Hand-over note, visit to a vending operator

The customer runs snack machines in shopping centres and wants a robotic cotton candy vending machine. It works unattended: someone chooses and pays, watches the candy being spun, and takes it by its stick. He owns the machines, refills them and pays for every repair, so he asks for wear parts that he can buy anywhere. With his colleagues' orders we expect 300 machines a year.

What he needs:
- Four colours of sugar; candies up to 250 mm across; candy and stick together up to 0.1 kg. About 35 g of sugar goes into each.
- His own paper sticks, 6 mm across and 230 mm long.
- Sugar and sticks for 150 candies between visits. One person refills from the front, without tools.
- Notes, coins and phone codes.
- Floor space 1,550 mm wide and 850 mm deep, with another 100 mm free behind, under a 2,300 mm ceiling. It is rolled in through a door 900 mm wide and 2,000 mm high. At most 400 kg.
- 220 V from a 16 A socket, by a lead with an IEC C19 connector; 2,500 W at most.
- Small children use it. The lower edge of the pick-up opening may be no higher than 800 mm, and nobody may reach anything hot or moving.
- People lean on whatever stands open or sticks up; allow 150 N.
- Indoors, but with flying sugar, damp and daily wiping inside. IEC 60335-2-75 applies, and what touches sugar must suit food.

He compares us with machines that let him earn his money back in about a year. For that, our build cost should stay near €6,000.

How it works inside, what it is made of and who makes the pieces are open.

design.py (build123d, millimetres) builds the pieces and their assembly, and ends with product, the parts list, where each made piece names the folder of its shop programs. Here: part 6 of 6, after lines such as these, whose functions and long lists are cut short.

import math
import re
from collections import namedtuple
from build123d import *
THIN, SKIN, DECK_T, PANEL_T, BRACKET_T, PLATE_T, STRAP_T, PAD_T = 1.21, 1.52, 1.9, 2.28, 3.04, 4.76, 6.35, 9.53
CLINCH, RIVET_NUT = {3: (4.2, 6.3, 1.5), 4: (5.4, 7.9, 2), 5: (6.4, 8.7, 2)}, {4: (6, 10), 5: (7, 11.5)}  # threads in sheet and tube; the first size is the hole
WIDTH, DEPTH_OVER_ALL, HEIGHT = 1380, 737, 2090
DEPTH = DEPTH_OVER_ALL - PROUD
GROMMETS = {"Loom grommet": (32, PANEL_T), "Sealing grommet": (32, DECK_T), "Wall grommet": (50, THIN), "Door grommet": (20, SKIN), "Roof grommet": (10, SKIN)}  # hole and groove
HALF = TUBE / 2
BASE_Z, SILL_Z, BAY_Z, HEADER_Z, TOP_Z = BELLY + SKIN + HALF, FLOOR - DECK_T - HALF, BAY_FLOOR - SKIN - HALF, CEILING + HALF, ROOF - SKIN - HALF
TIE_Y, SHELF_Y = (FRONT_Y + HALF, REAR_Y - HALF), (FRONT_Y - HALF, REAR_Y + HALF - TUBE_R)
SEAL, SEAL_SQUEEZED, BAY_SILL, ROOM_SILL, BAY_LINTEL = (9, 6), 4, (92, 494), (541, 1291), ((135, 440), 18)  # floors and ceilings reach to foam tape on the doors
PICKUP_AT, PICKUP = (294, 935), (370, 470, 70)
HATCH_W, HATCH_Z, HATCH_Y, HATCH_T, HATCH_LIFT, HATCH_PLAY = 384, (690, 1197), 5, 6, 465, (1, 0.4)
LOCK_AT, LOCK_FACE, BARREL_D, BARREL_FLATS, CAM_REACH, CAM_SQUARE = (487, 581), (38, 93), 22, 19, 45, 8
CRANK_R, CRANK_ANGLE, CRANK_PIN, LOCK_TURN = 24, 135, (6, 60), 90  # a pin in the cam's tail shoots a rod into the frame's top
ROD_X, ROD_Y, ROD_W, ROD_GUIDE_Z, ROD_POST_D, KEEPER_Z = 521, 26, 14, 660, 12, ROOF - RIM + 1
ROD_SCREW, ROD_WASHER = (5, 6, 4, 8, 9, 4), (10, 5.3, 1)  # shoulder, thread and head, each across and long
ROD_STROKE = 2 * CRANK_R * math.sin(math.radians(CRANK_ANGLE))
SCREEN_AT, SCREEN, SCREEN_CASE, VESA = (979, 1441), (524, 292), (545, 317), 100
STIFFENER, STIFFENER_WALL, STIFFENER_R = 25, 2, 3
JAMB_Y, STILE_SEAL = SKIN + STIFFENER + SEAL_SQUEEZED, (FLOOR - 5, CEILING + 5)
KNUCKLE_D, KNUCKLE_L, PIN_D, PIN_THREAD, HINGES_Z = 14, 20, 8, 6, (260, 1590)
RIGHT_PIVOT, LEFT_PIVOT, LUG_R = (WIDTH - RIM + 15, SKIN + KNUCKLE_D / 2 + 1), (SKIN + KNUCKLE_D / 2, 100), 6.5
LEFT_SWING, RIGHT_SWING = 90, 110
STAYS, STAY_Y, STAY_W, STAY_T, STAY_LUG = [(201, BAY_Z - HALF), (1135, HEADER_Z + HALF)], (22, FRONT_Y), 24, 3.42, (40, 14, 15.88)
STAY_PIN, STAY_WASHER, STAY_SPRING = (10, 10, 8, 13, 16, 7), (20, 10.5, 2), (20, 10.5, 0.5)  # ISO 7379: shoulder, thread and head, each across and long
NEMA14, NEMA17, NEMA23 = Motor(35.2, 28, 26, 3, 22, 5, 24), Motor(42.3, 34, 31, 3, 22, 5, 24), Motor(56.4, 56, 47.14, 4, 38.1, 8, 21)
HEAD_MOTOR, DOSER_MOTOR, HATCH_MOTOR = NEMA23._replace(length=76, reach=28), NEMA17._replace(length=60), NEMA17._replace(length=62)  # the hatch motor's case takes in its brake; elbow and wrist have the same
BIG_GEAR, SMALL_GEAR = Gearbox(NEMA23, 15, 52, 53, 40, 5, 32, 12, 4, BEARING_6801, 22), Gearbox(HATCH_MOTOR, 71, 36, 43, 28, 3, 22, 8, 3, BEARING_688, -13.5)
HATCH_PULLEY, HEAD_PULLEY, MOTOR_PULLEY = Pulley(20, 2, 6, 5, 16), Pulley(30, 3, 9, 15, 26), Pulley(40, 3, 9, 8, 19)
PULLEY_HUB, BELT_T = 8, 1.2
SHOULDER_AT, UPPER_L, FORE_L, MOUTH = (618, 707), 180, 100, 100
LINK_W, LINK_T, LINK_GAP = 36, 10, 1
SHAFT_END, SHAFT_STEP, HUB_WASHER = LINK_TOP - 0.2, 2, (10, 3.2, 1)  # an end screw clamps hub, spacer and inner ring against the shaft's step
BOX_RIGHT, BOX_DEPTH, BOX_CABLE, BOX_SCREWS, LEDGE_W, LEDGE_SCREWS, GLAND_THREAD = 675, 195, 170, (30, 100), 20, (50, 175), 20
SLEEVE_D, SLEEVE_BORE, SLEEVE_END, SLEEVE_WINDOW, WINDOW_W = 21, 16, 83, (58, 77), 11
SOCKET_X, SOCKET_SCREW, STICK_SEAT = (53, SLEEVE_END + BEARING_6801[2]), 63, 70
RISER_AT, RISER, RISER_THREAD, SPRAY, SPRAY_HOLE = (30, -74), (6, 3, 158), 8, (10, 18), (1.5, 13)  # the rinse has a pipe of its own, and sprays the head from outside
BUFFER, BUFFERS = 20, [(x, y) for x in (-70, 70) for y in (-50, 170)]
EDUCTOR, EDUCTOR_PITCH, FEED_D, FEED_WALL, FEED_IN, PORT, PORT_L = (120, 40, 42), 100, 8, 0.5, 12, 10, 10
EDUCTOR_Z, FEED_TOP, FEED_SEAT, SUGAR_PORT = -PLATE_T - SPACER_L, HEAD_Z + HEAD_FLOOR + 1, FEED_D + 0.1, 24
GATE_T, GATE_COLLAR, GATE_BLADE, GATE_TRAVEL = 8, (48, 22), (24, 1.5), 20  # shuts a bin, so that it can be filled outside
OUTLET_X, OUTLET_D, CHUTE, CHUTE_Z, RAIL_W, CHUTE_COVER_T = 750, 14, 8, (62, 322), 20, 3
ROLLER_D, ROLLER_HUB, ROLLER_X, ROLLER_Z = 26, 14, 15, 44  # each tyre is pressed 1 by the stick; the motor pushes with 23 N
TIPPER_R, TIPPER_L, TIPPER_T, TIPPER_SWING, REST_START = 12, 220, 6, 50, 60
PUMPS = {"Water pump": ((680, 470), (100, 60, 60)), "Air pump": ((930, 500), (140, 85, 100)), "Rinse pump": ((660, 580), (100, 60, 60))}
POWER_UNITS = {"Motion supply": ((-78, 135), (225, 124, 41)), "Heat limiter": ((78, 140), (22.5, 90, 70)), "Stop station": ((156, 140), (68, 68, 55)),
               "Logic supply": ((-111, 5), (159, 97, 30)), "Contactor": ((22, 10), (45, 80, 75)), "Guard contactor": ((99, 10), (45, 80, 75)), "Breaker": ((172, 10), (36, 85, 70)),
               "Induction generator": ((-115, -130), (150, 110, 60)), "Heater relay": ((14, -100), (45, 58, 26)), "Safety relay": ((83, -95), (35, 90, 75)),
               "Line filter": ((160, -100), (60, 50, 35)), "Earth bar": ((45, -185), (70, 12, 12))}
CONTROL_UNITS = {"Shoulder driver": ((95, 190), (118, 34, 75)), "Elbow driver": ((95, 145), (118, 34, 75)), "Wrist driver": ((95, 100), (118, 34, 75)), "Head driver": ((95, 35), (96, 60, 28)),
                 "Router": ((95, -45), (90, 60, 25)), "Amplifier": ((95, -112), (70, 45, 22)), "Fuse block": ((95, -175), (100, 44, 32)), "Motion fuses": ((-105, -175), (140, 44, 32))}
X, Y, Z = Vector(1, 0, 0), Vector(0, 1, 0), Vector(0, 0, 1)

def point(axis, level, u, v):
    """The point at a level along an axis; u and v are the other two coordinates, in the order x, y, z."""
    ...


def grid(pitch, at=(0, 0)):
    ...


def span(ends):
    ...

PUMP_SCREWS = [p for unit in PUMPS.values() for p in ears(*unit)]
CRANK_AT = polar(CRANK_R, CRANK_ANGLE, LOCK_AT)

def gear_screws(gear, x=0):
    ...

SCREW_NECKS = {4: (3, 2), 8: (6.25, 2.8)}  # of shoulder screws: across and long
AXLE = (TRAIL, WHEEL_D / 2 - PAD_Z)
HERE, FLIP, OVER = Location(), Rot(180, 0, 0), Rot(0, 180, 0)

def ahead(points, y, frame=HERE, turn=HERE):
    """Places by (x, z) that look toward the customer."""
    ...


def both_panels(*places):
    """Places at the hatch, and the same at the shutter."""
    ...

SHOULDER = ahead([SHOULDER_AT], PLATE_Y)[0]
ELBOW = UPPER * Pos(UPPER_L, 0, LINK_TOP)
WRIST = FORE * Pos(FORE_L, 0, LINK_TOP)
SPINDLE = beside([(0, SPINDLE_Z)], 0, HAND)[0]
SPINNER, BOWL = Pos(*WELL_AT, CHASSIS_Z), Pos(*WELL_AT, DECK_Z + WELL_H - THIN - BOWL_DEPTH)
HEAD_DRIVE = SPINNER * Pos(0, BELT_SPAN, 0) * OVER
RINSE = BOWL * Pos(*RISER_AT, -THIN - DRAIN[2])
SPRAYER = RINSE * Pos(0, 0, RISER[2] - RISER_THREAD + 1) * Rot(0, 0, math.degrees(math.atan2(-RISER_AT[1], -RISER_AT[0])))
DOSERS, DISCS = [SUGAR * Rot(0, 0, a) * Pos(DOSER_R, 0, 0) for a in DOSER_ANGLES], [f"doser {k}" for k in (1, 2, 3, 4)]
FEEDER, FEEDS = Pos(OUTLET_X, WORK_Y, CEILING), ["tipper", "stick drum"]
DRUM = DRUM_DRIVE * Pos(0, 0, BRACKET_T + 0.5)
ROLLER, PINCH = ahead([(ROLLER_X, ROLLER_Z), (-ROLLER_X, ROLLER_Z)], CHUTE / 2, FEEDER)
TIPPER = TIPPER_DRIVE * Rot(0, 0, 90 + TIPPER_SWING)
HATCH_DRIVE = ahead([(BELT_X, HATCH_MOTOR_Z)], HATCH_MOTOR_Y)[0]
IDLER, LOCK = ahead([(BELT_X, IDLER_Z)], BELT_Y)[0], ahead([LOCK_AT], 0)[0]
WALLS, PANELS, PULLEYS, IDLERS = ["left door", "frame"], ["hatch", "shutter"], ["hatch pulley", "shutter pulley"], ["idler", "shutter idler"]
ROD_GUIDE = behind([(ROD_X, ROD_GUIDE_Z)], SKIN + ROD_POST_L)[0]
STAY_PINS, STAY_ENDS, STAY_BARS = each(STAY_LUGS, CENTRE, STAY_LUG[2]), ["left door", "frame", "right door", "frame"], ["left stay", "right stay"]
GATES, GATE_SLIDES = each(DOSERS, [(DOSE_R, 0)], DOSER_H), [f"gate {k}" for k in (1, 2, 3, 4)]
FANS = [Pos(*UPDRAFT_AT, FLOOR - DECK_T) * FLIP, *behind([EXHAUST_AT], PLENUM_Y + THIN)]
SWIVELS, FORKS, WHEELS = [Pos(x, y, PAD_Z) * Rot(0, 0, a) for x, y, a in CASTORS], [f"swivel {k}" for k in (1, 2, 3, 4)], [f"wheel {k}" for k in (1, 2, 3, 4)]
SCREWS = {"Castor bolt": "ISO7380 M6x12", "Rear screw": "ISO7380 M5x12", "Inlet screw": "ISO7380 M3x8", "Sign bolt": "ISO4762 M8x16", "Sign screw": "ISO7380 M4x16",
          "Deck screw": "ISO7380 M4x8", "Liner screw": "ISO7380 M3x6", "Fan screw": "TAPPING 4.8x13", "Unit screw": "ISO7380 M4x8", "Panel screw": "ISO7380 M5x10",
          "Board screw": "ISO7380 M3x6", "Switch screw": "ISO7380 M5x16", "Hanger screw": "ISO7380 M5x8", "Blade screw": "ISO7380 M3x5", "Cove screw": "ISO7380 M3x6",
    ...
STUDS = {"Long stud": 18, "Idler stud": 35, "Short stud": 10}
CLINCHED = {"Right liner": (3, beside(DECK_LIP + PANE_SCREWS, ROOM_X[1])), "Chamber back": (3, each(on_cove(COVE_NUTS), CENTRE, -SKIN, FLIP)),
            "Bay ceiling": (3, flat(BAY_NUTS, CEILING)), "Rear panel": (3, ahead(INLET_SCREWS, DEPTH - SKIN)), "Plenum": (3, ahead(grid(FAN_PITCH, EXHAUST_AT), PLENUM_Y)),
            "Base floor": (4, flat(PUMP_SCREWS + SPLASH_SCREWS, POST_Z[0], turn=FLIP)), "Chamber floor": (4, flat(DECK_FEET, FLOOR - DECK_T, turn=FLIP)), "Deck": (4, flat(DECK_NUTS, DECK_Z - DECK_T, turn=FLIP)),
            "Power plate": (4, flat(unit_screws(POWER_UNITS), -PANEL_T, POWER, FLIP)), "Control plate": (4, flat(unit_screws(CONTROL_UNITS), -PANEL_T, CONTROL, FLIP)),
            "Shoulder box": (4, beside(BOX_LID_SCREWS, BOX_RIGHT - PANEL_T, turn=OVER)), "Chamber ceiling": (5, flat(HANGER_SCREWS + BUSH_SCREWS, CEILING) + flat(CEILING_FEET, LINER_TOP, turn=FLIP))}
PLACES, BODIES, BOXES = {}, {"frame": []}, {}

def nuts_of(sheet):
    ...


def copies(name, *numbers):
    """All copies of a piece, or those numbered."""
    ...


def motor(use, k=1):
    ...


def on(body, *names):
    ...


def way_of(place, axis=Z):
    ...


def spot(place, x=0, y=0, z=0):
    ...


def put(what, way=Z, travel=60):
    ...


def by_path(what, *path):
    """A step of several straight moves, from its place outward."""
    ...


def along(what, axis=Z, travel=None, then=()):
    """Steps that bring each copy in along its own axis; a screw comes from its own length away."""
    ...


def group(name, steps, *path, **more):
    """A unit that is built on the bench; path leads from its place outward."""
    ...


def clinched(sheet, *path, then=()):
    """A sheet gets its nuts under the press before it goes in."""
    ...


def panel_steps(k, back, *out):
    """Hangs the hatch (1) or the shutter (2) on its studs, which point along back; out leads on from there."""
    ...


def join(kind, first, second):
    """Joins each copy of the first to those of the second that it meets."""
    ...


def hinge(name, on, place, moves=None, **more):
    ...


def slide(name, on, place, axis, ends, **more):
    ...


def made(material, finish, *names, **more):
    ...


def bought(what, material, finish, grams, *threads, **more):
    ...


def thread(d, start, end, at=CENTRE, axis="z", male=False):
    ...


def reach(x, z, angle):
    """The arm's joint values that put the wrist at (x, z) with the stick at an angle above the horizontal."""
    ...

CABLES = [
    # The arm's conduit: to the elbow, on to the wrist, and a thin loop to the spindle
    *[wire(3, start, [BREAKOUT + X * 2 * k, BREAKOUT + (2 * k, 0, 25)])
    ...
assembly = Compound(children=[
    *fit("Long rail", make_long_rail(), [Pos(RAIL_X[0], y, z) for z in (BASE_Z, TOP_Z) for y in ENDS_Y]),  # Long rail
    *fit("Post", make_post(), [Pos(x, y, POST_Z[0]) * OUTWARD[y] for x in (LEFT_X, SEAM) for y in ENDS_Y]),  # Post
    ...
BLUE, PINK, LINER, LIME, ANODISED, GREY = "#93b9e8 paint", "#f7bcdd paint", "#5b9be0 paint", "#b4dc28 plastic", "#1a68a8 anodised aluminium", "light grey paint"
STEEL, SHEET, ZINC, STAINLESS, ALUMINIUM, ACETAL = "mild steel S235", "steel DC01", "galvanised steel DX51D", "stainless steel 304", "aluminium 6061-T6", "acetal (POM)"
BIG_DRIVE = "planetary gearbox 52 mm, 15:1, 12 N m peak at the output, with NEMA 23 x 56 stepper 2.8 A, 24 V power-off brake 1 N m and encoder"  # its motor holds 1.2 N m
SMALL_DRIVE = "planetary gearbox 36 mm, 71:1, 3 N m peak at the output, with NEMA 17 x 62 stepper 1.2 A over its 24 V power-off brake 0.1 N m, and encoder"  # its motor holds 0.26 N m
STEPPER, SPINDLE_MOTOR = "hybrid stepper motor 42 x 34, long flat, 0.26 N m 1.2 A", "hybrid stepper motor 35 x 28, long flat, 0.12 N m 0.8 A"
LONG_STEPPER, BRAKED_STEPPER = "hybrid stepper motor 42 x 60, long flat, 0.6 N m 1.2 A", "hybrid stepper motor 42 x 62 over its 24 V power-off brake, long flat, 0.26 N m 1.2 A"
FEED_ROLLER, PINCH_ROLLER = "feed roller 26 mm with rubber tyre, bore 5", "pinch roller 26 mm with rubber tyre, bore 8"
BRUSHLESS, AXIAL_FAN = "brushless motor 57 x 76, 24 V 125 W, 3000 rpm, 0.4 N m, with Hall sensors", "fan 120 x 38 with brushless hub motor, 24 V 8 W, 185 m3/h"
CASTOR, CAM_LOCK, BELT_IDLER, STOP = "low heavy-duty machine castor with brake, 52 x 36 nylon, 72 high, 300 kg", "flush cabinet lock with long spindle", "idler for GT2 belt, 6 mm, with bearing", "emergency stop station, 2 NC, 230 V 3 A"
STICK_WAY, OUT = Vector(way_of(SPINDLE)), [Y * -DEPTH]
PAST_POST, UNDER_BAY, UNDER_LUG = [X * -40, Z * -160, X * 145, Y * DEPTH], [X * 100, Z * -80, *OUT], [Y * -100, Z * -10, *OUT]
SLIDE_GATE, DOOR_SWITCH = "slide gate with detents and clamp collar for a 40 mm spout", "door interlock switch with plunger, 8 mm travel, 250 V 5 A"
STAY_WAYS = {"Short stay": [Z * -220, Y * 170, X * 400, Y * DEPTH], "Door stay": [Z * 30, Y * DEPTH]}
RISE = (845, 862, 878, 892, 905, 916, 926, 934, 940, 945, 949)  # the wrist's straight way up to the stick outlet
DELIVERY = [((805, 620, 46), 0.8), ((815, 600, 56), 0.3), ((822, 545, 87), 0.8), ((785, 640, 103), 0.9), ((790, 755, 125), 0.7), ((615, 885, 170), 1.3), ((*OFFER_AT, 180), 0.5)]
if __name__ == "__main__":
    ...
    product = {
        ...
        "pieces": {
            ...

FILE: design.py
            **made(STAINLESS, STAINLESS, "Well rim", "Bowl", "Bowl collar", "Drain spout", "Drip hood", "Chassis", "Bearing cap", "Feed tube", "Sugar shelf", "Funnel", "Funnel spout", "Funnel ear",
                   "Bin lid", "Lock cam", "Cam pin", "Door stay", "Short stay", "Rinse riser", "Hopper back",
                   "Feeder plate", "Feeder stay", "Drum sleeve", "Hopper end", "Hopper side", "Hopper strap", "Drum motor plate", "Head shaft", "Spacer", "Stick socket"),
            **made(STAINLESS, "#1c2230 paint", "Blade", "Blade arm", "Mist nozzle"),  # a dark PTFE coat
            **made("stainless steel 430", "stainless steel", "Sugar head", "Head cap"),
            **made(ALUMINIUM, ANODISED, "Shoulder plate", "Upper link", "Forearm", "Wrist plate", "Spindle mount", "Chuck sleeve", "Chuck collar"),
            **made(ALUMINIUM, "aluminium", "Spindle housing", "Eductor"),
            **made("ABS", LIME, "Motor cover", "Cover lid"),
            **made("PA12", LIME, "Pod", "Shoulder cap", "Elbow cap"),
            **made("PA12", "black plastic", "Belt clip", "Idler guard"),
            **made(ACETAL, "white plastic", "Hatch guide", "Metering disc", "Doser body", "Stick guide", "Stick tipper", "Tipper rest", "Drum bearing", "Stick drum", "Outlet bush"),
            **made("ABS", "white plastic", "Tank tray"),
            **made("ABS", "#93b9e8 plastic", "Window bezel", "Screen bezel", "Speaker pod", "Bezel boss"),
            **made("HDPE", "white plastic", "Sugar bin"),
            **made("acrylic", "white plastic", "Window rim", "Screen rim"),
            **made("acrylic", "clear", "Sign panel", "Chute cover", "Hatch"),
            **made("acrylic", "#1c2230 plastic", "Side pane", "Shutter"),
            **made("foam", "black rubber", "Window gasket", "Floor seal"),  # closed-cell EPDM, drawn free
            **made("FR4", "green", "Axis board"),
            # Set screws, pivot screws and all screws of the arm and the spinner go in with medium thread locker.
            **{name: {"bought": standard, "finish": "stainless steel"} for name, standard in SCREWS.items()},
            **{f"{side} ring {size}": {"bought": f"BEARING {size}"} for side in ("Inner", "Outer") for size in (688, 6801, 6002, 6003)},  # all sealed; the spinner's have C3 clearance
            **{name: {"bought": "ISO4032 M4"} for name in ("Door nut", "Clamp nut", "Speaker nut", "Earth nut")},
            "Shoulder nut": {"bought": "ISO4032 M5"},
            "Clip nut": {"bought": "ISO4032 M3"},
            "Pivot nut": {"bought": "ISO4032 M6"},
            "Earth stud": {"bought": "STUD M4x10"},
            **{f"Clinch nut M{d}": {"bought": f"CLINCH M{d}"} for d in CLINCH},
            **{f"Rivet nut M{d}": bought(f"blind rivet nut M{d}, knurled, reduced head, sheet 0.5-3", "steel", "zinc steel", 1.5, thread(d, 0, length)) for d, (_, length) in RIVET_NUT.items()},
            "Standoff": {"bought": "STANDOFF M3x8"},
            "Home magnet": {"bought": "MAGNET 4x2"},
            "Guard magnet": {"bought": "MAGNET 8x5"},
            "Grip ring": {"bought": "ORING 5.8x1.5"},
            "Rod washer": {"bought": "NYLON M5"},
            "Stay washer": {"bought": "NYLON M10"},
            "Thrust washer": {"bought": "ISO7089 M10"},
            "Stay spring": {"bought": "DIN137 M10"},
            "Stay screw": bought("shoulder screw 10 x 10, M8, ISO 7379, 12.9", "alloy steel 12.9", "blackened steel", 20.4, thread(STAY_PIN[2], -SCREW_NECKS[8][1], -STAY_PIN[3], male=True)),
            "Rod screw": bought("shoulder screw 5 x 6, M4, 12.9", "alloy steel 12.9", "blackened steel", 3.4, thread(ROD_SCREW[2], -SCREW_NECKS[4][1], -ROD_SCREW[3], male=True)),
            "Cam washer": bought("thick washer DIN 7349 M5, 15 x 2", STAINLESS, "stainless steel", 2.4),
            "Rear washer": bought("large or penny washer M5, 25 x 1.5, zinc steel", "mild steel", "zinc steel", 5.5),
            "Thumb screw": bought("knurled thumb screw M3 x 8, with collar, head 12 x 7.5", STAINLESS, "stainless steel", 4, thread(3, 0, -8, male=True)),
            "Lower circlip": bought("shaft circlip DIN 471 15 x 1, groove 14.3 x 1.1", "spring steel", "blackened steel", 0.7, flexible=True),
            "Upper circlip": bought("shaft circlip DIN 471 17 x 1, groove 16.2 x 1.1", "spring steel", "blackened steel", 0.8, flexible=True),
            "Preload spring": bought("wave spring washer for a 32 mm bearing, 31.6 x 26.4 x 0.4, 50 N", "spring steel", "blackened steel", 0.8, flexible=True),  # 3 high when free
            "Feed seal": bought("felt ring 8 x 16 x 2, food-grade PTFE fibre, to 260 C", "felt", "white plastic", 0.2),  # drawn free
            "Hub washer": bought("washer 3.2 x 10 x 1", STAINLESS, "stainless steel", 0.5),
            "Big spacer": bought("spacer ring 12 x 14 x 4", "steel", "steel", 1.2),
            "Small spacer": bought("spacer ring 8 x 10 x 4", "steel", "steel", 0.8),
            **{name: bought(f"self-adhesive EPDM foam tape 9 x 6, {span(xs)} long", "foam", "black rubber", span(xs) / 125) for name, xs in (("Bay seal", BAY_SILL), ("Chamber seal", ROOM_SILL), ("Stile seal", STILE_SEAL))},
            "Glass pad": bought("self-adhesive EPDM foam tape 12 x 3, 400 long", "foam", "black rubber", 2),
            "Setting block": bought("glazing setting block 60 x 7 x 3, 60 Shore A", "rubber EPDM", "black rubber", 1.5),
            "Hatch lip": bought("self-adhesive hollow silicone edge profile 25 x 6, 324 long", "silicone rubber", "light grey rubber", 22),
            "Pickup trim": bought("pressure-sensing safety edge trim 16 x 7, 5 V, with end resistor, joined into a ring 1580 long", "rubber EPDM", "#f7bcdd rubber", 90),
            "Stick": bought("paper stick 6 x 230", "paper", "white plastic", 5, prop=True),
            "Panel nut": bought("panel nut M22 x 1.5", "brass", "nickel", 9, thread(BARREL_D, 0, 5)),
            "Gland nut": bought("lock nut M20 x 1.5", "PA6", "black plastic", 1, thread(GLAND_THREAD, 0, 5)),
            "Lead bush": bought("flanged cable bush, bore 10, for a 12 mm hole", "PA6", "black plastic", 0.4),
            "Conduit gland": bought("conduit gland M20 for 12 mm conduit", "PA6", "black plastic", 8, thread(GLAND_THREAD, 0, -9, male=True)),
            **{name: {"bought": f"STUD M4x{length}"} for name, length in STUDS.items()},
            **{name: bought(f"cable grommet for a {hole} mm hole", "rubber EPDM", "black rubber", hole / 16) for name, (hole, _) in GROMMETS.items() if name != "Sealing grommet"},

            "Sealing grommet": bought("membrane grommet for a 32 mm hole, pierced for four lines", "rubber EPDM", "black rubber", 5),
            "Pivot screw": bought("shoulder screw ISO 7379 8 x 20, M6", "steel", "blackened steel", 15, thread(PIN_THREAD, 0, -9.5, male=True)),
            "Castor plate": bought(CASTOR, "steel", "zinc steel", 230),
            "Castor fork": bought(CASTOR, "steel", "black paint", 170),
            "Castor wheel": bought(CASTOR, "PA6", "black plastic", 80),
            "Big gearbox": bought(BIG_DRIVE, "steel", "steel", 520, thread(5, 0, -8, gear_screws(BIG_GEAR))),
            "Big stator": bought(BIG_DRIVE, "steel", "black paint", 500),
            "Big rotor": bought(BIG_DRIVE, "steel", "steel", 200),
            "Big brake": bought(BIG_DRIVE, "steel", "black paint", 380),
            "Big encoder": bought(BIG_DRIVE, "PA6", "black plastic", 25),
            "Big output": bought(BIG_DRIVE, "steel", "steel", 280, thread(4, SHAFT_END, LINK_GAP)),
            "Big key": bought("parallel key DIN 6885 B 4 x 4 x 10", "steel C45", "steel", 1),
            "Small gearbox": bought(SMALL_DRIVE, "steel", "steel", 155, thread(3, 0, -8, gear_screws(SMALL_GEAR))),
            "Small stator": bought(SMALL_DRIVE, "steel", "black paint", 340),
            "Small rotor": bought(SMALL_DRIVE, "steel", "steel", 70),
            "Small encoder": bought(SMALL_DRIVE, "PA6", "black plastic", 15),
            "Small output": bought(SMALL_DRIVE, "steel", "steel", 95, thread(3, SHAFT_END, LINK_GAP)),
            "Small key": bought("parallel key DIN 6885 A 3 x 3 x 8", "steel C45", "steel", 0.5),
            "Home sensor": bought("Hall switch, 4 mm barrel, 5 V", "brass", "black plastic", 1),
            "Spindle stator": bought(SPINDLE_MOTOR, "steel", "black paint", 105, thread(3, 0, -4.5, grid(NEMA14.pitch))),
            "Spindle rotor": bought(SPINDLE_MOTOR, "steel", "steel", 35),
            **{f"{use} stator": bought(what, "steel", "black paint", grams, thread(3, 0, -4.5, grid(NEMA17.pitch))) for use, what, grams in (("Feeder", STEPPER, 165), ("Doser", LONG_STEPPER, 350), ("Roller", LONG_STEPPER, 350), ("Hatch", BRAKED_STEPPER, 340))},
            **{f"{use} rotor": bought(what, "steel", "steel", grams) for use, what, grams in (("Feeder", STEPPER, 55), ("Doser", LONG_STEPPER, 120), ("Roller", LONG_STEPPER, 120), ("Hatch", BRAKED_STEPPER, 70))},
            "Head stator": bought(BRUSHLESS, "steel", "black paint", 680, thread(4, 0, -6, grid(HEAD_MOTOR.pitch))),
            "Head rotor": bought(BRUSHLESS, "steel", "steel", 270),
            **{name: bought(f"timing pulley, pitch {p.pitch}, {p.teeth} teeth, {p.width} mm belt, bore {p.bore}", "aluminium", "aluminium", grams, thread(d, p.hub / 2, p.bore / 2 - 1, [(0, PULLEY_HUB / 2)], "y"))
               for name, p, d, grams in (("Hatch pulley", HATCH_PULLEY, 3, 6), ("Head pulley", HEAD_PULLEY, 4, 22), ("Motor pulley", MOTOR_PULLEY, 4, 40))},
            "Head belt": bought("timing belt round-tooth 3 mm, 9 wide, endless, 384 long, 128 teeth", "rubber", "black rubber", 8, flexible=True),
            "Hatch belt": bought("timing belt round-tooth 2 mm, 6 wide, endless, 1154 long, 577 teeth", "rubber", "black rubber", 9, flexible=True),
            "Idler hub": bought(BELT_IDLER, "steel", "steel", 4),
            "Idler": bought(BELT_IDLER, "aluminium", "aluminium", 3),
            "Bumper": bought("spacer bush 16 x 11.3, as a stop", "PA6", "black plastic", 2),
            "End sensor": bought("light fork sensor 5 V", "PC", "black plastic", 4),
            "End flag": bought("self-adhesive aluminium foil label 12 x 10 x 0.1", "aluminium", "aluminium", 0.03),
            "Stick sensor": bought("reflex light sensor 5 V", "PC", "black plastic", 4),
            "Door switch": bought(DOOR_SWITCH, "PBT-GF30", "yellow plastic", 25),
            "Switch plunger": bought(DOOR_SWITCH, ACETAL, "white plastic", 2),
            "Guard switch": bought("two-channel magnetic safety switch 12 V 0.1 A, 1 NO and 1 NC, 8 mm range", "PBT-GF30", "yellow plastic", 15),
            "Candy sensor": bought("time-of-flight light sensor 5 V", "PC", "black plastic", 8),
            "Climate sensor": bought("temperature and humidity sensor 5 V", "ABS", "white plastic", 15),
            "Hand sensor": bought("light curtain bar, sender or receiver, 420 mm field, beams 7 apart, 5 V, with an input for a safety edge", "aluminium", "black paint", 110),
            "Feed roller": bought(FEED_ROLLER, "aluminium", "aluminium", 6, thread(3, ROLLER_HUB / 2, 2, [(0, 12)], "y")),
            "Feed tyre": bought(FEED_ROLLER, "rubber NBR", "black rubber", 3),
            "Pinch roller": bought(PINCH_ROLLER, ACETAL, "white plastic", 3),
            "Pinch tyre": bought(PINCH_ROLLER, "rubber NBR", "black rubber", 3),
            "Buffer": bought("rubber buffer mount 20 x 20 M6, two tapped holes", "rubber NR", "black rubber", 16, thread(6, 0, 7), thread(6, BUFFER, BUFFER - 7)),
            "Induction coil": bought("potted induction coil 1500 W on a ferrite back and ceramic legs, with infrared thermostat, a second infrared sensor for a limiter, and thermal fuse", "ceramic", "dark grey plastic", 290),
            "Air jet": bought("air nozzle M10 with 8 mm hose barb", STAINLESS, "stainless steel", 16, thread(PORT, 0, -PORT_L, male=True)),
            "Hose barb": bought("hose barb M10 to 8 mm", STAINLESS, "stainless steel", 11, thread(PORT, 0, -PORT_L, male=True)),
            "Spray nozzle": bought("side spray nozzle M6, flat fan, 1.5 mm orifice, precoated with food-grade sealing thread lock", STAINLESS, "stainless steel", 10, thread(RISER[0], 0, RISER_THREAD)),
            "Gate body": bought(SLIDE_GATE, "PP", "white plastic", 50),
            "Gate slide": bought(SLIDE_GATE, STAINLESS, "stainless steel", 22),
            "Filter": bought("washable mesh grease filter 370 x 160", "aluminium", "#1c2230 paint", 280),
            "Intake filter": bought("intake filter for a 120 mm fan, with washable G4 mat", "PP", "black plastic", 45),
            "Exhaust duct": bought("duct flange for a 120 mm fan", "PP", "black plastic", 40),
            "Fan frame": bought(AXIAL_FAN, "PBT-GF30", "black plastic", 190),
            "Fan rotor": bought(AXIAL_FAN, "PBT-GF30", "black plastic", 70),
            "Humidifier": bought("ultrasonic humidifier 24 V 30 W with level switch", "ABS", "#6fa8e4 plastic", 900),
            **{name: bought("diaphragm water pump 24 V 12 W", "PP", "black plastic", 350) for name in ("Water pump", "Rinse pump")},
            "Air pump": bought("diaphragm air pump 24 V 45 W, 60 l/min", "aluminium", "aluminium", 1300),
            "Tank": bought("water canister 10 l with hose cap and float switch", "HDPE", "white plastic", 550),
            "Lamp": bought("LED panel lamp 12 V 6 W", "PC", "white plastic", 120),
            "Mains inlet": bought("mains inlet IEC 60320 C20, 250 V 16 A", "PA6 V0", "black plastic", 20),
            "Aerial": bought("4G stub aerial on a pot magnet", "ferrite magnet", "black plastic", 15),
            "Motion supply": bought("enclosed power supply 24 V 600 W, 25 A, on mounting ears", "aluminium", "aluminium", 950),
            "Logic supply": bought("enclosed power supply 12 V 150 W, 12.5 A, on mounting ears", "aluminium", "aluminium", 490),
            "Induction generator": bought("induction generator 220 V 1500 W, power set and enabled over RS-485", "aluminium", "aluminium", 1100),
            "Line filter": bought("line filter 250 V 16 A", "steel", "nickel", 220),
            "Breaker": bought("residual-current circuit breaker and main switch, 2 poles, 16 A 30 mA", "PA6 V0", "white plastic", 220),
            "Contactor": bought("contactor 2 poles 25 A, coil 12 V with suppressor diode", "PA6 V0", "grey plastic", 340),
            "Guard contactor": bought("contactor 4 poles 25 A with mirror contact, coil 12 V with suppressor diode", "PA6 V0", "grey plastic", 370),
            "Safety relay": bought("safety relay 12 V for two two-channel guards, with contactor feedback, enable input and status outputs", "PA6 V0", "yellow plastic", 200),
            "Heat limiter": bought("safety temperature limiter 12 V, cuts out at 200 C, reset by hand", "PA6 V0", "grey plastic", 120),
            "Heater relay": bought("solid state relay 25 A with finger guard, on mounting ears", "PBT-GF30 V0", "black plastic", 110),
            "Earth bar": bought("earth terminal bar, 8 ways", "brass", "brass", 80),
            "Stop station": bought(STOP, "PC", "yellow plastic", 150),
            "Stop button": bought(STOP, "PC", "red plastic", 20),
            "Shoulder driver": bought("closed-loop stepper driver 24 V 4.2 A, RS-485, with home input and brake output", "aluminium", "black paint", 280),
            **{f"{axis} driver": bought("closed-loop stepper driver 24 V 1.5 A, RS-485, with home input, brake output, current limit and following-error trip", "aluminium", "black paint", 280) for axis in ("Elbow", "Wrist")},
            "Head driver": bought("brushless motor driver 24 V 8 A", "aluminium", "black paint", 180),
            "Router": bought("4G router with RS-485 and MDB gateway, 12 V 4 W", "steel", "dark grey paint", 200),
            "Fuse block": bought("blade fuse block, 7 ways, 12 V, with 2 A and 5 A fuses", "PA6 V0", "black plastic", 110),
            "Motion fuses": bought("blade fuse block, 10 ways, 24 V, with 1 A, 5 A and 10 A fuses", "PA6 V0", "black plastic", 150),
            "Amplifier": bought("audio amplifier 12 V 10 W", "aluminium", "black paint", 80),
            "Touchscreen": bought("open-frame 23.6 inch Android touchscreen computer, 12 V 40 W", "steel", "#7fd3c0 plastic", 5600, thread(4, -SKIN - STIFFENER, 10 - SKIN - STIFFENER, grid(VESA))),
            "Scanner": bought("panel code scanner 5 V 1 W", "ABS", "white plastic", 20, thread(BARREL_D, 0, -20, male=True)),
            "Speaker": bought("full-range loudspeaker 80 mm, 4 ohm, 10 W", "steel", "black paint", 230),
            "Bill acceptor": bought("bill acceptor with stacker, MDB, 12 V 10 W", "ABS", "black plastic", 1200),
            "Coin acceptor": bought("front-plate coin acceptor 12 V 3 W", "zinc", "nickel", 380),
            "Lock case": bought(CAM_LOCK, "zinc", "nickel", 210, thread(BARREL_D, 0, -20, male=True)),
            "Lock plug": bought(CAM_LOCK, "brass", "nickel", 75, thread(5, 0.2 - TIE_Y[0] - PLATE_T, 9 - TIE_Y[0])),
            "Glass": bought("toughened glass pane 606 x 540 x 5", "glass", "clear", 4090),
        },
        "bodies": BODIES,
        "joins": [
            # MIG welds in the frame; stitch welds on the skins; the liners of bay and chamber are welded tight to their floors
            *join("weld", ["Long rail", "Bay rail", "Chamber rail"], ["Post", "Side post"]),
            *join("weld", copies("Tie", 1, 2, 3, 11, 12, 13), "Long rail"),
            *join("weld", copies("Tie", *range(4, 11)), ["Post", "Side post"]),
            *join("weld", ["Corner rib", "Castor pad", "Outrigger"], ["Long rail", "Side post"]),
            *join("weld", ["Panel strap", "Hinge lug"], "Post"),
            *join("weld", ["Base floor", "Side channel", "Outrigger"], "Tie"),
            *join("weld", ["Chamber floor", "Chamber ceiling"], ["Chamber rail", "Partition", "Right liner"]),
            *join("weld", "Chamber back", ["Chamber floor", "Partition", "Right liner"]),
            *join("weld", ["Bay floor", "Bay ceiling"], ["Bay rail", "Bay wall"]),
            *join("weld", "Bay floor", "Partition"),
            *join("weld", "Jamb", "Right liner"),
            *join("weld", ["Shoulder box", "Lid ledge"], ["Chamber floor", "Partition"]),
            *join("weld", "Shutter wall", ["Bay floor", "Partition", "Post-3", *copies("Tie", 9, 12)]),
            *join("weld", "Plenum", ["Chamber back", "Chamber ceiling"]),
            *join("weld", "Stay lug", ["Bay rail", "Chamber rail"]),
            *join("weld", "Rod keeper", ["Post", "Front rim"]),
            *join("weld", ["Roof", "Belly"], ["Long rail", "Side shell", "Left side", "Nose band", "Front rim"]),
            *join("weld", "Side shell", ["Side post", "Front rim"]),
            *join("weld", "Left side", "Side channel"),
            *join("weld", "Hinge gusset", ["Side post", "Front rim"]),
            *join("weld", "Deck front", "Deck"),
            *join("weld", "Sign post", "Cradle"),
            *join("weld", ["Door rib", "Door doubler", "Door knuckle", "Rod post", "Cash shelf"], "Left door"),
            *join("weld", ["Door stiffener", "Door stile"], "Right door"),
            *join("weld", "Door lug", ["Door doubler", "Door stiffener"]),
            *join("weld", ["Hinge neck", "Door stiffener"], "Door stile"),
            # TIG welds in stainless
            *join("weld", "Funnel", ["Funnel ear", "Funnel spout"]),
            *join("weld", "Bowl", ["Bowl collar", "Drain spout", "Rinse riser", "Spacer"]),
            *join("weld", "Cam pin", "Lock cam"),
            *join("weld", "Hopper end", ["Drum sleeve", "Hopper side", "Hopper back", "Hopper strap"]),
            *join("glue", "Bezel boss", ["Window bezel", "Screen bezel", "Speaker pod"]),  # solvent cement
            *[[f"Home sensor-{k}", link + "-1", "glue"] for k, link in enumerate(("Shoulder plate", "Upper link", "Forearm"), 1)],
            *[[f"Home magnet-{k}", link + "-1", "glue"] for k, link in enumerate(("Upper link", "Forearm", "Wrist plate"), 1)],
            *join("glue", ["Guard magnet", "End flag"], ["Hatch", "Shutter"]),
            *[[a, b, "press"] for a, b in (("Outer ring 6801-1", "Shoulder plate-1"), ("Outer ring 6801-2", "Chuck collar-1"), ("Inner ring 6801-2", "Stick socket-1"),
                                           ("Outer ring 688-1", "Upper link-1"), ("Outer ring 688-2", "Forearm-1"), ("Chuck collar-1", "Chuck sleeve-1"))],
            *join("press", "Outer ring 6003", "Spindle housing"),
            *join("press", ["Inner ring 6002", "Inner ring 6003"], "Head shaft"),
            *join("snap", ["Lower circlip", "Upper circlip"], "Head shaft"),
            *join("press", "Standoff", "Control plate"),
            *join("press", list(STUDS), ["Door doubler", "Shutter wall"]),
            *join("press", on("right door", "Short stud"), "Right door"),
            *join("press", "Earth stud", "Rear panel"),
            *[[nut, sheet + "-1", "press"] for sheet in CLINCHED for nut in nuts_of(sheet)],
            *join("press", ["Rivet nut M4", "Rivet nut M5"], ["Cradle", "Door stiffener", "Post", "Side post", "Bay rail", "Chamber rail", "Tie"]),  # they are upset behind the wall
            *join("glue", "Feed tube", "Eductor"),  # food-grade retaining compound, cured with the tube centred in a jig
            *join("glue", ["Mist nozzle", "Lead bush"], ["Humidifier", "Chassis"]),  # silicone sealant
            *join("glue", ["Window gasket", "Chamber seal"], "Right door"),  # self-adhesive
            *join("glue", "Bay seal", "Door doubler"),
            *join("glue", "Stile seal", "Door stile"),
            *join("glue", ["Glass pad", "Setting block"], "Glass clamp"),
            *join("glue", "Floor seal", "Chamber floor"),
            *join("glue", "Hatch lip", "Hatch"),
            *join("glue", "Pickup trim", "Left door"),
            *join("rests", "Tank tray", "Base floor"),
            *join("rests", "Cash box", "Cash shelf"),
            *join("rests", "Drip hood", "Spindle housing"),
            *join("rests", "Tank", "Tank tray"),
            *[[f"{a}-{k}", f"{b}-{k}", kind] for a, b, kind in (("Gate body", "Doser body", "rests"), ("Gate body", "Sugar bin", "clamp"), ("Bin lid", "Sugar bin", "rests")) for k in (1, 2, 3, 4)],
            *join("snap", list(GROMMETS), ["Roof", "Chamber floor", "Power plate", "Splash wall", "Right door"]),
            ["Aerial-1", "Side shell-1", "magnet"],
        ],
        "joints": [
            # The arm's ranges are those of its links; the controller keeps it clear of floor, deck and walls.
            hinge("shoulder", "frame", SHOULDER, "upper link", range=[-16, 164], after={"shutter": HATCH_LIFT}),
            hinge("elbow", "upper link", ELBOW, "forearm", range=[-222, 43]),
            hinge("wrist", "forearm", WRIST, "hand", range=[-138, 82]),
            hinge("spindle", "hand", SPINDLE * Pos(0, 0, SLEEVE_END)),
            {**hinge("stick", "spindle", PLACES["Stick-1"]), "type": "slide", "range": [0, MOUTH - STICK_SEAT], "comes_out": True, "holds_by": ["Grip ring-1", "Stick-1"]},
            hinge("shoulder rotor", "frame", PLACES["Big rotor-1"]),
            hinge("elbow rotor", "upper link", PLACES["Small rotor-1"]),
            hinge("wrist rotor", "forearm", PLACES["Small rotor-2"]),
            hinge("head", "frame", SPINNER),
            hinge("head motor", "frame", HEAD_DRIVE * OVER),
            *[hinge(name, "frame", place) for name, place in zip([*DISCS, "feed roller", "pinch roller", "stick drum", "updraft fan", "exhaust fan", *FORKS], [*DOSERS, ROLLER, PINCH, DRUM, *FANS, *SWIVELS])],
            hinge("tipper", "frame", TIPPER, range=[-TIPPER_SWING, 0]),
            *[hinge(wheel, fork, ahead([AXLE], 0, place)[0]) for wheel, fork, place in zip(WHEELS, FORKS, SWIVELS)],
            hinge("left door", "frame", Pos(*LEFT_PIVOT, HINGES_Z[0]) * FLIP, range=[0, LEFT_SWING], after={"lock": LOCK_TURN}),
            hinge("right door", "frame", Pos(*RIGHT_PIVOT, HINGES_Z[0]), range=[0, RIGHT_SWING], after={"lock": LOCK_TURN, "left door": 60}),
            *[hinge(bar, door, pin) for bar, door, pin in zip(STAY_BARS, STAY_ENDS[::2], STAY_PINS[::2])],
            hinge("lock", "left door", LOCK, range=[0, LOCK_TURN], holds_by=["Lock case-1", "Lock plug-1"]),
            slide("lock rod", "left door", ROD_GUIDE, Z, [-ROD_STROKE, 0]),
            *[slide(name, "frame", gate * Pos(0, 0, GATE_T / 2), way_of(gate, -X), [0, GATE_TRAVEL], holds_by=[f"Gate body-{k}", f"Gate slide-{k}"]) for k, (name, gate) in enumerate(zip(GATE_SLIDES, GATES), 1)],
            *[slide(panel, wall, place, Z, [0, HATCH_LIFT]) for panel, wall, place in zip(PANELS, WALLS, both_panels(*ahead([PICKUP_AT], HATCH_Y)))],
            *[hinge(name, wall, place) for name, wall, place in zip(PULLEYS, WALLS, both_panels(HATCH_DRIVE))],
            *[hinge(name, wall, place) for name, wall, place in zip(IDLERS, WALLS, both_panels(IDLER))],
        ],
        "loops": [
            {"between": ["lock rod", "lock"], "type": "slot", "at": list(point("y", ROD_Y + PLATE_T / 2, *CRANK_AT)), "axis": list(Y), "along": list(X)},
            *[{"between": [bar, "frame"], "type": "slot", "at": spot(pin, z=STAY_WASHER[2] + STAY_T / 2), "axis": list(Z), "along": list(Y)} for bar, pin in zip(STAY_BARS, STAY_PINS[1::2])],
        ],
        "stops": [
            {"joint": "hatch", "at": 0, "between": ["Hatch-1", "Bumper-1"]},
            {"joint": "hatch", "at": HATCH_LIFT, "between": ["Hatch-1", "Bumper-2"]},
            {"joint": "shutter", "at": 0, "between": ["Shutter-1", "Bumper-3"]},
            {"joint": "shutter", "at": HATCH_LIFT, "between": ["Shutter-1", "Bumper-4"]},
            *[{"joint": name, "at": end, "between": [f"Gate slide-{k}", f"Gate body-{k}"]} for k, name in enumerate(GATE_SLIDES, 1) for end in (0, GATE_TRAVEL)],
            {"joint": "left door", "at": LEFT_SWING, "between": ["Short stay-1", "Stay screw-2"]},
            {"joint": "right door", "at": RIGHT_SWING, "between": ["Door stay-1", "Stay screw-4"]},
            {"joint": "tipper", "at": 0, "between": ["Stick tipper-1", "Tipper rest-1"]},
            {"joint": "right door", "at": 0, "between": ["Right door-1", "Post-3"]},
        ],
        "couples": [
            {"follows": "shoulder rotor", "drive": "shoulder", "ratio": BIG_GEAR.ratio, "between": ["Big rotor-1", "Big output-1"], "unit": True},
            {"follows": "elbow rotor", "drive": "elbow", "ratio": SMALL_GEAR.ratio, "between": ["Small rotor-1", "Small output-1"], "unit": True},
            {"follows": "wrist rotor", "drive": "wrist", "ratio": SMALL_GEAR.ratio, "between": ["Small rotor-2", "Small output-2"], "unit": True},
            {"follows": "head motor", "drive": "head", "between": ["Motor pulley-1", "Head pulley-1"], "belt": "Head belt-1"},
            *[{"follows": pulley, "drive": panel, "ratio": -360 / (HATCH_PULLEY.teeth * HATCH_PULLEY.pitch), "between": [f"Hatch pulley-{k}", f"Belt clip-{k}"], "belt": f"Hatch belt-{k}"}
              for k, (pulley, panel) in enumerate(zip(PULLEYS, PANELS), 1)],
            *[{"follows": idler, "drive": pulley, "between": [f"Idler-{k}", f"Hatch pulley-{k}"], "belt": f"Hatch belt-{k}"} for k, (idler, pulley) in enumerate(zip(IDLERS, PULLEYS), 1)],
        ],
        # Steppers are rated at half their holding torque; the shoulder's gearbox passes 81 %.
        # The small gearboxes pass 70 %; their drivers are limited to 0.28 A, which gives their 3 N m, and trip if the joint lags.
        "drives": [
            {"joint": "shoulder", "by": ["Big stator-1", "Big rotor-1"], "rated": 7.3, "peak": 12, "speed": 75, "brake": True},
            {"joint": "elbow", "by": ["Small stator-1", "Small rotor-1"], "rated": 2, "peak": 3, "speed": 90, "brake": True},
            {"joint": "wrist", "by": ["Small stator-2", "Small rotor-2"], "rated": 2, "peak": 3, "speed": 120, "brake": True},
            {"joint": "spindle", "by": ["Spindle stator-1", "Spindle rotor-1"], "rated": 0.06, "peak": 0.12, "speed": 2400, "brake": False},
            {"joint": "head", "by": ["Head stator-1", "Head rotor-1"], "rated": 0.28, "peak": 0.5, "speed": 24000, "brake": False},
            *[{"joint": name, "by": motor("Hatch", k), "rated": 20, "peak": 40, "speed": 150, "brake": True} for k, name in enumerate(PANELS, 1)],
            *[{"joint": name, "by": motor("Doser", k), "rated": 0.3, "peak": 0.6, "speed": 360, "brake": False} for k, name in enumerate(DISCS, 1)],
            {"joint": "feed roller", "by": motor("Roller"), "rated": 0.3, "peak": 0.6, "speed": 720, "brake": False},
            *[{"joint": name, "by": motor("Feeder", k), "rated": 0.13, "peak": 0.26, "speed": 180, "brake": False} for k, name in enumerate(FEEDS, 1)],
            *[{"joint": name, "by": [f"Fan frame-{k}", f"Fan rotor-{k}"], "rated": 0.015, "peak": 0.02, "speed": 16000, "brake": False} for k, name in enumerate(["updraft fan", "exhaust fan"], 1)],
        ],
        "tools": [{"on": "Stick socket-1", "at": spot(SPINDLE, z=SOCKET_X[1]), "payload_kg": 0.1}],
        # Rails
        #   220 V, 16 A: inlet, breaker, line filter; from there the logic supply, and through the contactor the motion supply; on through the guard contactor to heater relay and generator (6.8 A).
        #   24 V, 25 A, motion supply, by 4 mm2 to the two buses of the motion fuses, and from there one lead each. They draw 19 A while floss is spun.
        #     Straight: three axis boards (5 A), two fans (1 A). Through two poles of the guard contactor: three arm drivers (5 A), head driver (10 A).
        #   12 V, 12.5 A, logic supply, through the fuse block: router, touchscreen, amplifier, lamps, payment units, stop and guard circuits.
        #   5 V, 0.5 A, on each axis board: its controller and sensors.
        #   Earth: inlet, rear panel, earth bar; from there the frame, both doors and the spinner's chassis.
        # Stop circuit: 12 V, stop button, both door switches, contactor coil. A door that opens cuts all drives and the heater; so the doors guard belts and fans.
        # Guard circuit: safety relay, heat limiter, guard contactor's coil. The relay reads both channels of each guard switch at every sale, and the contactor's mirror contact.
        #   It cuts arm, head and heater if hatch and shutter are open together, a channel sticks or board 2 drops its run line; so does the limiter, by its own sensor, at 200 C.
        #   Boards, fans and both panels' motors stay live: the controller shuts a panel, and resets the relay by the run line.
        # Drivers and inputs
        #   Shoulder driver: shoulder motor (2.8 A), brake, encoder and home sensor, by four cables into the shoulder box.
        #   Elbow driver, wrist driver: their motor (held to 0.28 A) with its brake on the same lead, encoder and home sensor, through the arm's conduit.
        #   Board 1, 1.2 A a channel: spindle motor through the conduit; hatch motor, its end sensors, and the light curtain with the trim's contact, by the left door's loom;
        #     candy sensor; the updraft fan's speed on its port; rinse pump and hatch brake on its outputs.
        #     The hatch comes down its last 100 mm at 30 mm/s; curtain, trim or a lower end sensor that stays clear send it up again.
        #     The air pump runs through each rinse, so that no spray gets into the head's vents.
        #   Board 2: four doser motors; climate sensor, the coil's thermostat, the humidifier's level switch, the tanks' floats; the heater relay and the run line on its port; water pump and humidifier on its outputs.
        #   Board 3: feed roller, drum, tipper and shutter motors; stick sensor; the shutter's end sensors; the safety relay's status; the head driver on its port; air pump and shutter brake on its outputs.
        #     The other plugs are spare.
        #   Leads to the boards end in JST plugs: motors XH 4-way, sensors PH 4-way, the port XH 5-way, the bus XH 3-way, 24 V VH 2-way
        #   Head driver: head motor and its Hall sensors. Router: RS-485 to the boards, arm drivers and generator, MDB to the payment units, LAN to the touchscreen, whose audio lead feeds the amplifier.
        # Without power the brakes hold 15 N m at the shoulder and 7.1 N m at elbow and wrist, so the arm keeps its pose.
        # Clips, ring lugs and the ties that hold the conduit in the covers aren't drawn
        "cables": CABLES,
        "order": [
            put("Long rail-1"), put(copies("Tie", 1, 2, 3)), put("Long rail-2", Y), put("Post"), put(copies("Corner rib", 1, 2)), put("Side post"), *clinched("Base floor", Z * 1700), put(copies("Panel strap", 1, 2), Z, 1700),
            put(copies("Tie", 4, 5), X), put(copies("Chamber rail", 1, 2), Z, 1300), put(copies("Tie", 6, 7), -X), put(copies("Bay rail", 1, 2), Z, 1100),
            *clinched("Chamber floor", Z * 5, *OUT), put("Bay floor", Z, 1100), put("Partition", -Y, 700), *clinched("Right liner", X * -5, *OUT), *clinched("Chamber back", *OUT),
            *clinched("Shoulder box", *OUT), by_path("Lid ledge", Z * 20, *OUT), put("Bay wall", Z, 1100), *clinched("Plenum", Z * 700), *group("shutter wall", [put("Shutter wall"), put(on("frame", *STUDS), X)], Z * 1100),
            *clinched("Chamber ceiling", Z * 5, *OUT), *clinched("Bay ceiling", Y * DEPTH), put("Jamb", -Y), put([*copies("Chamber rail", 3, 4), *copies("Bay rail", 3, 4)], Z, 600), put(copies("Tie", 8, 9, 10), Z, 600),
            put(copies("Panel strap", 3, 4), Z, 600), put(copies("Long rail", 3, 4)), put(copies("Tie", 11, 12, 13)), put(copies("Corner rib", 3, 4), Z, 220), put(["Hinge lug", "Side channel"], -X, 100),
            put("Side shell", X, 400), put(["Castor pad", "Outrigger"], -Z), put("Belly", -Z), put("Roof"), put(["Hinge gusset", "Rod keeper"], -Y), put("Stay lug", -Y, 130), put("Front rim", -Y), put("Nose band", -Y, 130), put("Left side", -X),
            *[put([f"Castor {part}-{k}" for part in ("plate", "fork", "wheel")], -Z) for k in (1, 2, 3, 4)], *along("Castor bolt"),

            *along(copies("Rivet nut M5")[:-1], -Z, 15), *along(copies("Rivet nut M5")[-1:], -Z, 15, UNDER_BAY), *along("Frame earth screw", then=UNDER_BAY), *clinched("Power plate", *UNDER_LUG),
            *clinched("Control plate", *OUT, then=[put("Standoff", Y), put("Axis board", -Y), *along("Board screw")]), by_path("Drip gutter", *UNDER_LUG), *along("Panel screw"),
            put([name for name in (*POWER_UNITS, *CONTROL_UNITS) if name != "Stop station"], -Y, 700), put(["Stop station", "Stop button"], -Y, 700), *along("Unit screw"),
            *along(["Loom grommet", "Sealing grommet", "Roof grommet"], travel=20), *[put([f"Door switch-{k}", f"Switch plunger-{k}"], -Y) for k in (1, 2)], *along("Switch screw"),
            *panel_steps(2, -X, *OUT), *[by_path(nut, X * -40, Z * 20 * (abs(PLACES[nut].position.Z - HEADER_Z) < HALF), *OUT) for nut in on("frame", "Door nut")],
            *along(["Lamp", "Candy sensor", "Filter"], travel=40, then=OUT), *[step for name in ("Climate sensor", "Cove screw") for step in along(name, travel=30, then=[X * -30, *OUT])],
            *along(copies("Thumb screw", 1, 2), travel=20), put("Outlet bush", -Z), *along("Bush screw"),
            put(["Fan frame-1", "Fan rotor-1"], -Z), put(["Fan frame-2", "Fan rotor-2"], Y, 250), put("Exhaust duct", Y), put("Intake filter", -Z), *along(["Fan screw", "Duct screw"]),

            *group("spinner", [
                put("Spindle housing"),
                *group("head shaft", [put("Head shaft"), put("Bearing cap", -Z, 140), put(["Outer ring 6003", "Inner ring 6003"], -Z, 140), put("Upper circlip", -Z, 140)], Z * 160), *along("Bearing cap screw", travel=60),
                put("Preload spring", -Z), put(["Outer ring 6002", "Inner ring 6002"], -Z), put("Lower circlip", -Z), put("Chassis", -Z), put("Lead bush", -Z), *along(["Housing screw", "Chassis earth screw"]),
                put("Induction coil"), *along("Coil screw", travel=50), put(["Head stator", "Head rotor"]), *along("Head motor screw"),
                put("Head pulley", -Z), *along("Pulley set screw-1", travel=12, then=[Z * -60]), put("Motor pulley", -Z), *along("Pulley set screw-2"), {"put": ["Head belt-1"], "in_place": "wound"},
                put(copies("Spacer", 1, 2), -Z), *group("eductor", [put("Eductor"), put("Feed tube"), put("Air jet", -Z), put("Hose barb-1", Y)], Z * -200), *along("Eductor screw"),
                put("Feed seal"), put("Sugar head"), put("Head cap"), *along("Head screw"), put("Buffer"), *along("Chassis screw")], Z * -180, Y * -480),
            *along("Buffer screw"), put("Floor seal", Z, 140),
            *clinched("Deck", Z * 150, X * -50, *OUT, then=[put("Deck front", -Y)]), *along(["Deck screw", "Liner screw"], travel=50, then=OUT), by_path("Side pane", X * -50, *OUT),
            by_path("Pane frame", X * -50, *OUT), *along("Pane screw", travel=50, then=OUT),
            *group("bowl", [put("Bowl"), put("Bowl collar", Z, 130), put(["Drain spout", "Rinse riser", *copies("Spacer")[2:]], -Z, 130), put("Spray nozzle")], Z * 220),
            put("Drip hood", Z, 120), put("Well rim"), *along("Well screw"),
            put("Humidifier"), *along("Mist screw", travel=120, then=OUT), by_path("Mist nozzle", Y * -20, Z * 100, *OUT),
            put(list(PUMPS)), *along("Pump screw", travel=120, then=OUT), by_path("Tank tray", Z * 20, *OUT), by_path("Tank", Z * 30, *OUT),

            *group("stick chute", [
                put("Feeder plate"), put(motor("Roller"), Y), put(motor("Feeder"), Y), *along("Feeder motor screw"), put(["Feed roller", "Feed tyre"], -Y), *along("Hub set screw-5"),
                put(["Pinch roller", "Pinch tyre"], -Y), put("Pivot screw-5", -Y), put("Pivot nut", Y), put("Stick tipper", -Y), *along("Tipper set screw"),
                put(["Stick guide", "Tipper rest", "Stick sensor"], -Y), put("Chute cover", -Y), *along(["Chute screw", "Sensor screw"]),
                put("Feeder stay", Y), *along(copies("Hopper screw", 3, 4))], Z * 45, X * 60, *OUT),
            *along("Feeder screw", travel=80, then=[Y * DEPTH]),
            *group("stick hopper", [
                put("Drum sleeve"), put("Hopper end-1", -X), put("Hopper end-2", X), put(["Hopper side", "Hopper back"], Z, 120), put("Hopper strap", -Z), put("Drum bearing", -X), *along("Bearing plate screw"),
                *group("stick drum", [put("Drum motor plate"), put(motor("Feeder", 2), X), *along("Drum motor screw"), put("Stick drum", -X), *along("Drum set screw", travel=25)], X * 280),
                *along("Motor plate screw")], Y * 100, X * 70, Y * 450),
            *along(copies("Hopper screw", 1, 2), travel=120, then=[X * 30, Y * DEPTH]),
            *group("dosers", [
                put("Sugar shelf"), *[put(motor("Doser", k), -Z) for k in (1, 2, 3, 4)], *along("Doser motor screw"),
                *group("funnel", [put("Funnel"), put("Funnel spout", -Z), put("Funnel ear")], Z * -200), *along(copies("Thumb screw", 3, 4), travel=200),
                put("Metering disc"), *along(copies("Hub set screw", 1, 2, 3, 4)), put("Doser body"), *along("Doser screw")], Z * 45, Y * -600),
            *along("Shelf screw", travel=80, then=OUT),
            *[step for k in (1, 2, 3, 4) for step in group(f"bin {k}", [put(f"Sugar bin-{k}"), put([f"Gate body-{k}", f"Gate slide-{k}"], -Z), put(f"Bin lid-{k}")],
                                                           Z * 35, Y * (150 - GATES[k - 1].position.Y), Z * -150, *OUT)],

            put("Conduit gland", X), by_path("Gland nut", X * -15, Z * 80, *OUT),
            *group("shoulder", [
                put("Shoulder plate"), put("Home sensor-1", Y), put(["Outer ring 6801-1", "Inner ring 6801-1"], Y),
                put([f"Big {part}" for part in ("gearbox", "stator", "rotor", "brake", "encoder", "output")], Y), *along("Big gear screw", travel=20),
                put("Big spacer", -Y), *along("Big key", X, 15)], Y * -480),
            *along("Shoulder bolt", travel=24), by_path("Shoulder nut", Y * 20, Z * 90, *OUT), put("Box lid"), *along("Lid screw"),
            *[step for k, link in enumerate(("Upper link", "Forearm"), 1) for step in group(link.lower(), [
                put(link), put([f"Home sensor-{k + 1}", f"Home magnet-{k}"], Y), put([f"Outer ring 688-{k}", f"Inner ring 688-{k}"], Y), put(f"Cover lid-{k}", Y),
                put([f"Small {part}-{k}" for part in ("gearbox", "stator", "rotor", "encoder", "output")], Y),
                *along(copies("Small gear screw")[4 * k - 4:4 * k], travel=20), put(f"Small spacer-{k}", -Y), *along(f"Small key-{k}", X, 15),
                put(f"Motor cover-{k}", Y, 150), *along(f"Cover screw-{k}", travel=25)], Y * -450)],
            *group("hand", [
                put("Spindle mount"), put(["Spindle stator", "Spindle rotor"], -STICK_WAY), put("Chuck sleeve", STICK_WAY), *along("Chuck screw"),
                *group("socket", [put("Stick socket"), put("Grip ring-1", STICK_WAY), put("Grip ring-2", STICK_WAY)], STICK_WAY * 60), *along("Socket set screw", travel=15),
                *group("collar", [put("Chuck collar"), put(["Outer ring 6801-2", "Inner ring 6801-2"], -STICK_WAY)], STICK_WAY * 40),
                put("Wrist plate", Y), *along("Mount screw"), put("Home magnet-3", Y)], Y * -320),
            put("Hub washer", -Y), *along("Hub screw"), *along("Link set screw", travel=30), put("Pod", -Y, 70), *along("Pod screw", travel=50),
            put(["Shoulder cap", "Elbow cap"], -Y), *along(["Shoulder cap screw", "Elbow cap screw"]), put("Stick", STICK_WAY, 40),
            put("Blade arm", -Z), *along("Hanger screw", travel=250, then=OUT), put("Blade", -Y), *along("Blade screw"),

            *group("sign", [put("Cradle"), put("Sign post", -Z), put(copies("Rivet nut M4")[:4], Y), put("Sign panel", Y), *along("Sign screw")], Z * 60), *along("Sign bolt", travel=75, then=OUT), put("Aerial"),

            *group("right door", [
                put("Right door"), put(on("right door", "Short stud"), -Y), put("Door stile", Y), put("Door stiffener", Y), put(["Hinge neck", "Door lug-2"], Y),
                put(["Chamber seal", "Stile seal", *copies("Rivet nut M4")[4:]], Y), *along("Door earth screw"),
                put(["Speaker", "Door grommet"], Y), *along("Speaker screw"), put("Speaker nut", Y), put("Window gasket", Y), put("Glass", Y),
                *[step for k in (1, 2, 3, 4) for step in group(f"clamp {k}", [put(f"Glass clamp-{k}"), put([f"Glass pad-{k}", *copies("Setting block", 2 * k - 1, 2 * k)], -Y)], Y * 60)],
                put("Clamp nut", Y), put(["Window rim", "Screen rim"], -Y),
                *group("window bezel", [put("Window bezel"), put(copies("Bezel boss")[:8], Y)], Y * -60),
                *group("screen bezel", [put("Screen bezel"), put(copies("Bezel boss")[8:12], Y), put("Scanner", -Y), put("Panel nut-2", Y)], Y * -60),
                *group("speaker pod", [put("Speaker pod"), put(copies("Bezel boss")[12:], Y)], Y * -60), *along(["Bezel screw", "Speaker pod screw"]),
                *group("screen", [put("Touchscreen"), put("Screen strap", Y), *along(copies("Strap screw")[:4])], Y * 90), *along(copies("Strap screw")[4:])],
                X * -40, Y * -100, turn={"at": [*RIGHT_PIVOT, 0], "axis": [0, 0, 1], "angle": 90}),
            *[by_path(f"Pivot screw-{k}", Z * 35, (-15, 24, 0), (-50, 9, 0), Z * up, Y * DEPTH) for k, up in ((3, 10), (4, -130))],  # pins go in with the doors open
            *group("left door", [
                put("Left door"), *group("doubler", [put("Door doubler"), put(on("left door", *STUDS), -Y)], Y * 130), put("Door rib", Y, 130),
                put(["Door knuckle", "Door lug-1", "Rod post", "Cash shelf"], Y), *panel_steps(1, Y), put(["Hand sensor", "Bay seal"], Y), put("Pickup trim", -Y),
                put("Bill acceptor", Y), put("Coin acceptor", -Y, 140), *along("Coin screw"), put(on("left door", "Door nut"), Y, 15), by_path("Cash box", Z * 14, Y * 200),
                put(["Lock case", "Lock plug"], -Y, 100), put("Panel nut-1", Y, 100), put("Rod washer", Y), by_path("Lock rod", Z * -39, Y * 130), put("Rod screw", Y)],
                Y * -200, aside={"Lock rod-1": [0, 0, -ROD_STROKE]}),  # the door is hung unlocked
            put(copies("Pivot screw", 1, 2), Z, 35), *group("cam", [put("Lock cam"), put("Cam pin", -Y)], Y * 200, *PAST_POST),
            *along("Cam washer", travel=200, then=PAST_POST), *along("Cam screw", travel=200, then=PAST_POST),
            *[by_path(what, *way) for k, (stay, way) in zip((1, 3), STAY_WAYS.items()) for what in (
                copies("Stay washer", k, k + 1), stay, copies("Stay washer", k + 4, k + 5), *[copies(name, k, k + 1) for name in ("Thrust washer", "Stay spring", "Stay screw")])],
            *group("splash wall", [put("Splash wall"), put("Wall grommet", X)], X * 20, Y * DEPTH), *along("Wall screw", travel=120, then=[Y * DEPTH]),

            *clinched("Rear panel", Y * 60, then=[put("Earth stud", Y), put("Earth nut", -Y)]), put("Rear washer", Y), *along("Rear screw"), put("Mains inlet", Y), *along("Inlet screw"),
        ],
        "show": [
            {"light": True, "seconds": 0.3},
            {"move": {**reach(OUTLET_X, RISE[0], 90), "stick drum": 360}, "seconds": 2},
            *[{"move": {**reach(OUTLET_X, z, 90), "tipper": -TIPPER_SWING * k / 10}, "seconds": 0.1, "steady": True} for k, z in enumerate(RISE[1:], 1)],
            {"move": {"feed roller": 180, "pinch roller": -180, "spindle": 180}, "seconds": 0.4},  # the rollers seat the stick in the turning chuck
            *[{"move": reach(OUTLET_X, z, 90), "seconds": 0.1, "steady": True} for z in RISE[-2::-1]],
            {"move": {**reach(790, 670, 90), "tipper": 0}, "seconds": 0.8},
            {"move": {**reach(845, 720, 8), "doser 1": 360, "head": 720}, "seconds": 1.2},  # level over the well
            {"move": {**reach(860, 700, 25), "spindle": 1440, "head": 3600, "doser 2": 360, "updraft fan": 1800, "exhaust fan": 1800, "shutter": 170}, "seconds": 1.2, "steady": True},  # winding the floss
            {"move": {**reach(765, 735, 45), "spindle": 1800, "shutter": 345}, "seconds": 1.2},  # petals against the blade
            {"move": {**reach(*DELIVERY[0][0]), "shutter": HATCH_LIFT}, "seconds": DELIVERY[0][1]},
            *[{"move": reach(*pose), "seconds": seconds} for pose, seconds in DELIVERY[1:]],  # into the pickup bay
            {"move": {"shutter": 0}, "seconds": 3.1},  # only the stick and the candy stay on the customer's side
            {"move": {"hatch": HATCH_LIFT}, "seconds": 3.1},
        ],
        "spec": {"size": [WIDTH, DEPTH_OVER_ALL, HEIGHT], "grams": 320000, "volts": 220, "watts": 2500, "hot": {"Sugar head-1": 177},
                 "flows": [{"of": "air", "bar": 0.2, "in": spot(PLACES[port], z=20), "out": spot(SPINNER, z=FEED_TOP - 2), "bore": clear} for port, clear in (("Air jet-1", 2), ("Hose barb-1", 6))]
                 + [{"of": "water", "bar": 2, "in": spot(RINSE, z=2), "out": spot(SPRAYER, SPRAY[0] / 2 - 1, 0, SPRAY_HOLE[1]), "bore": 1.2}]},
    }
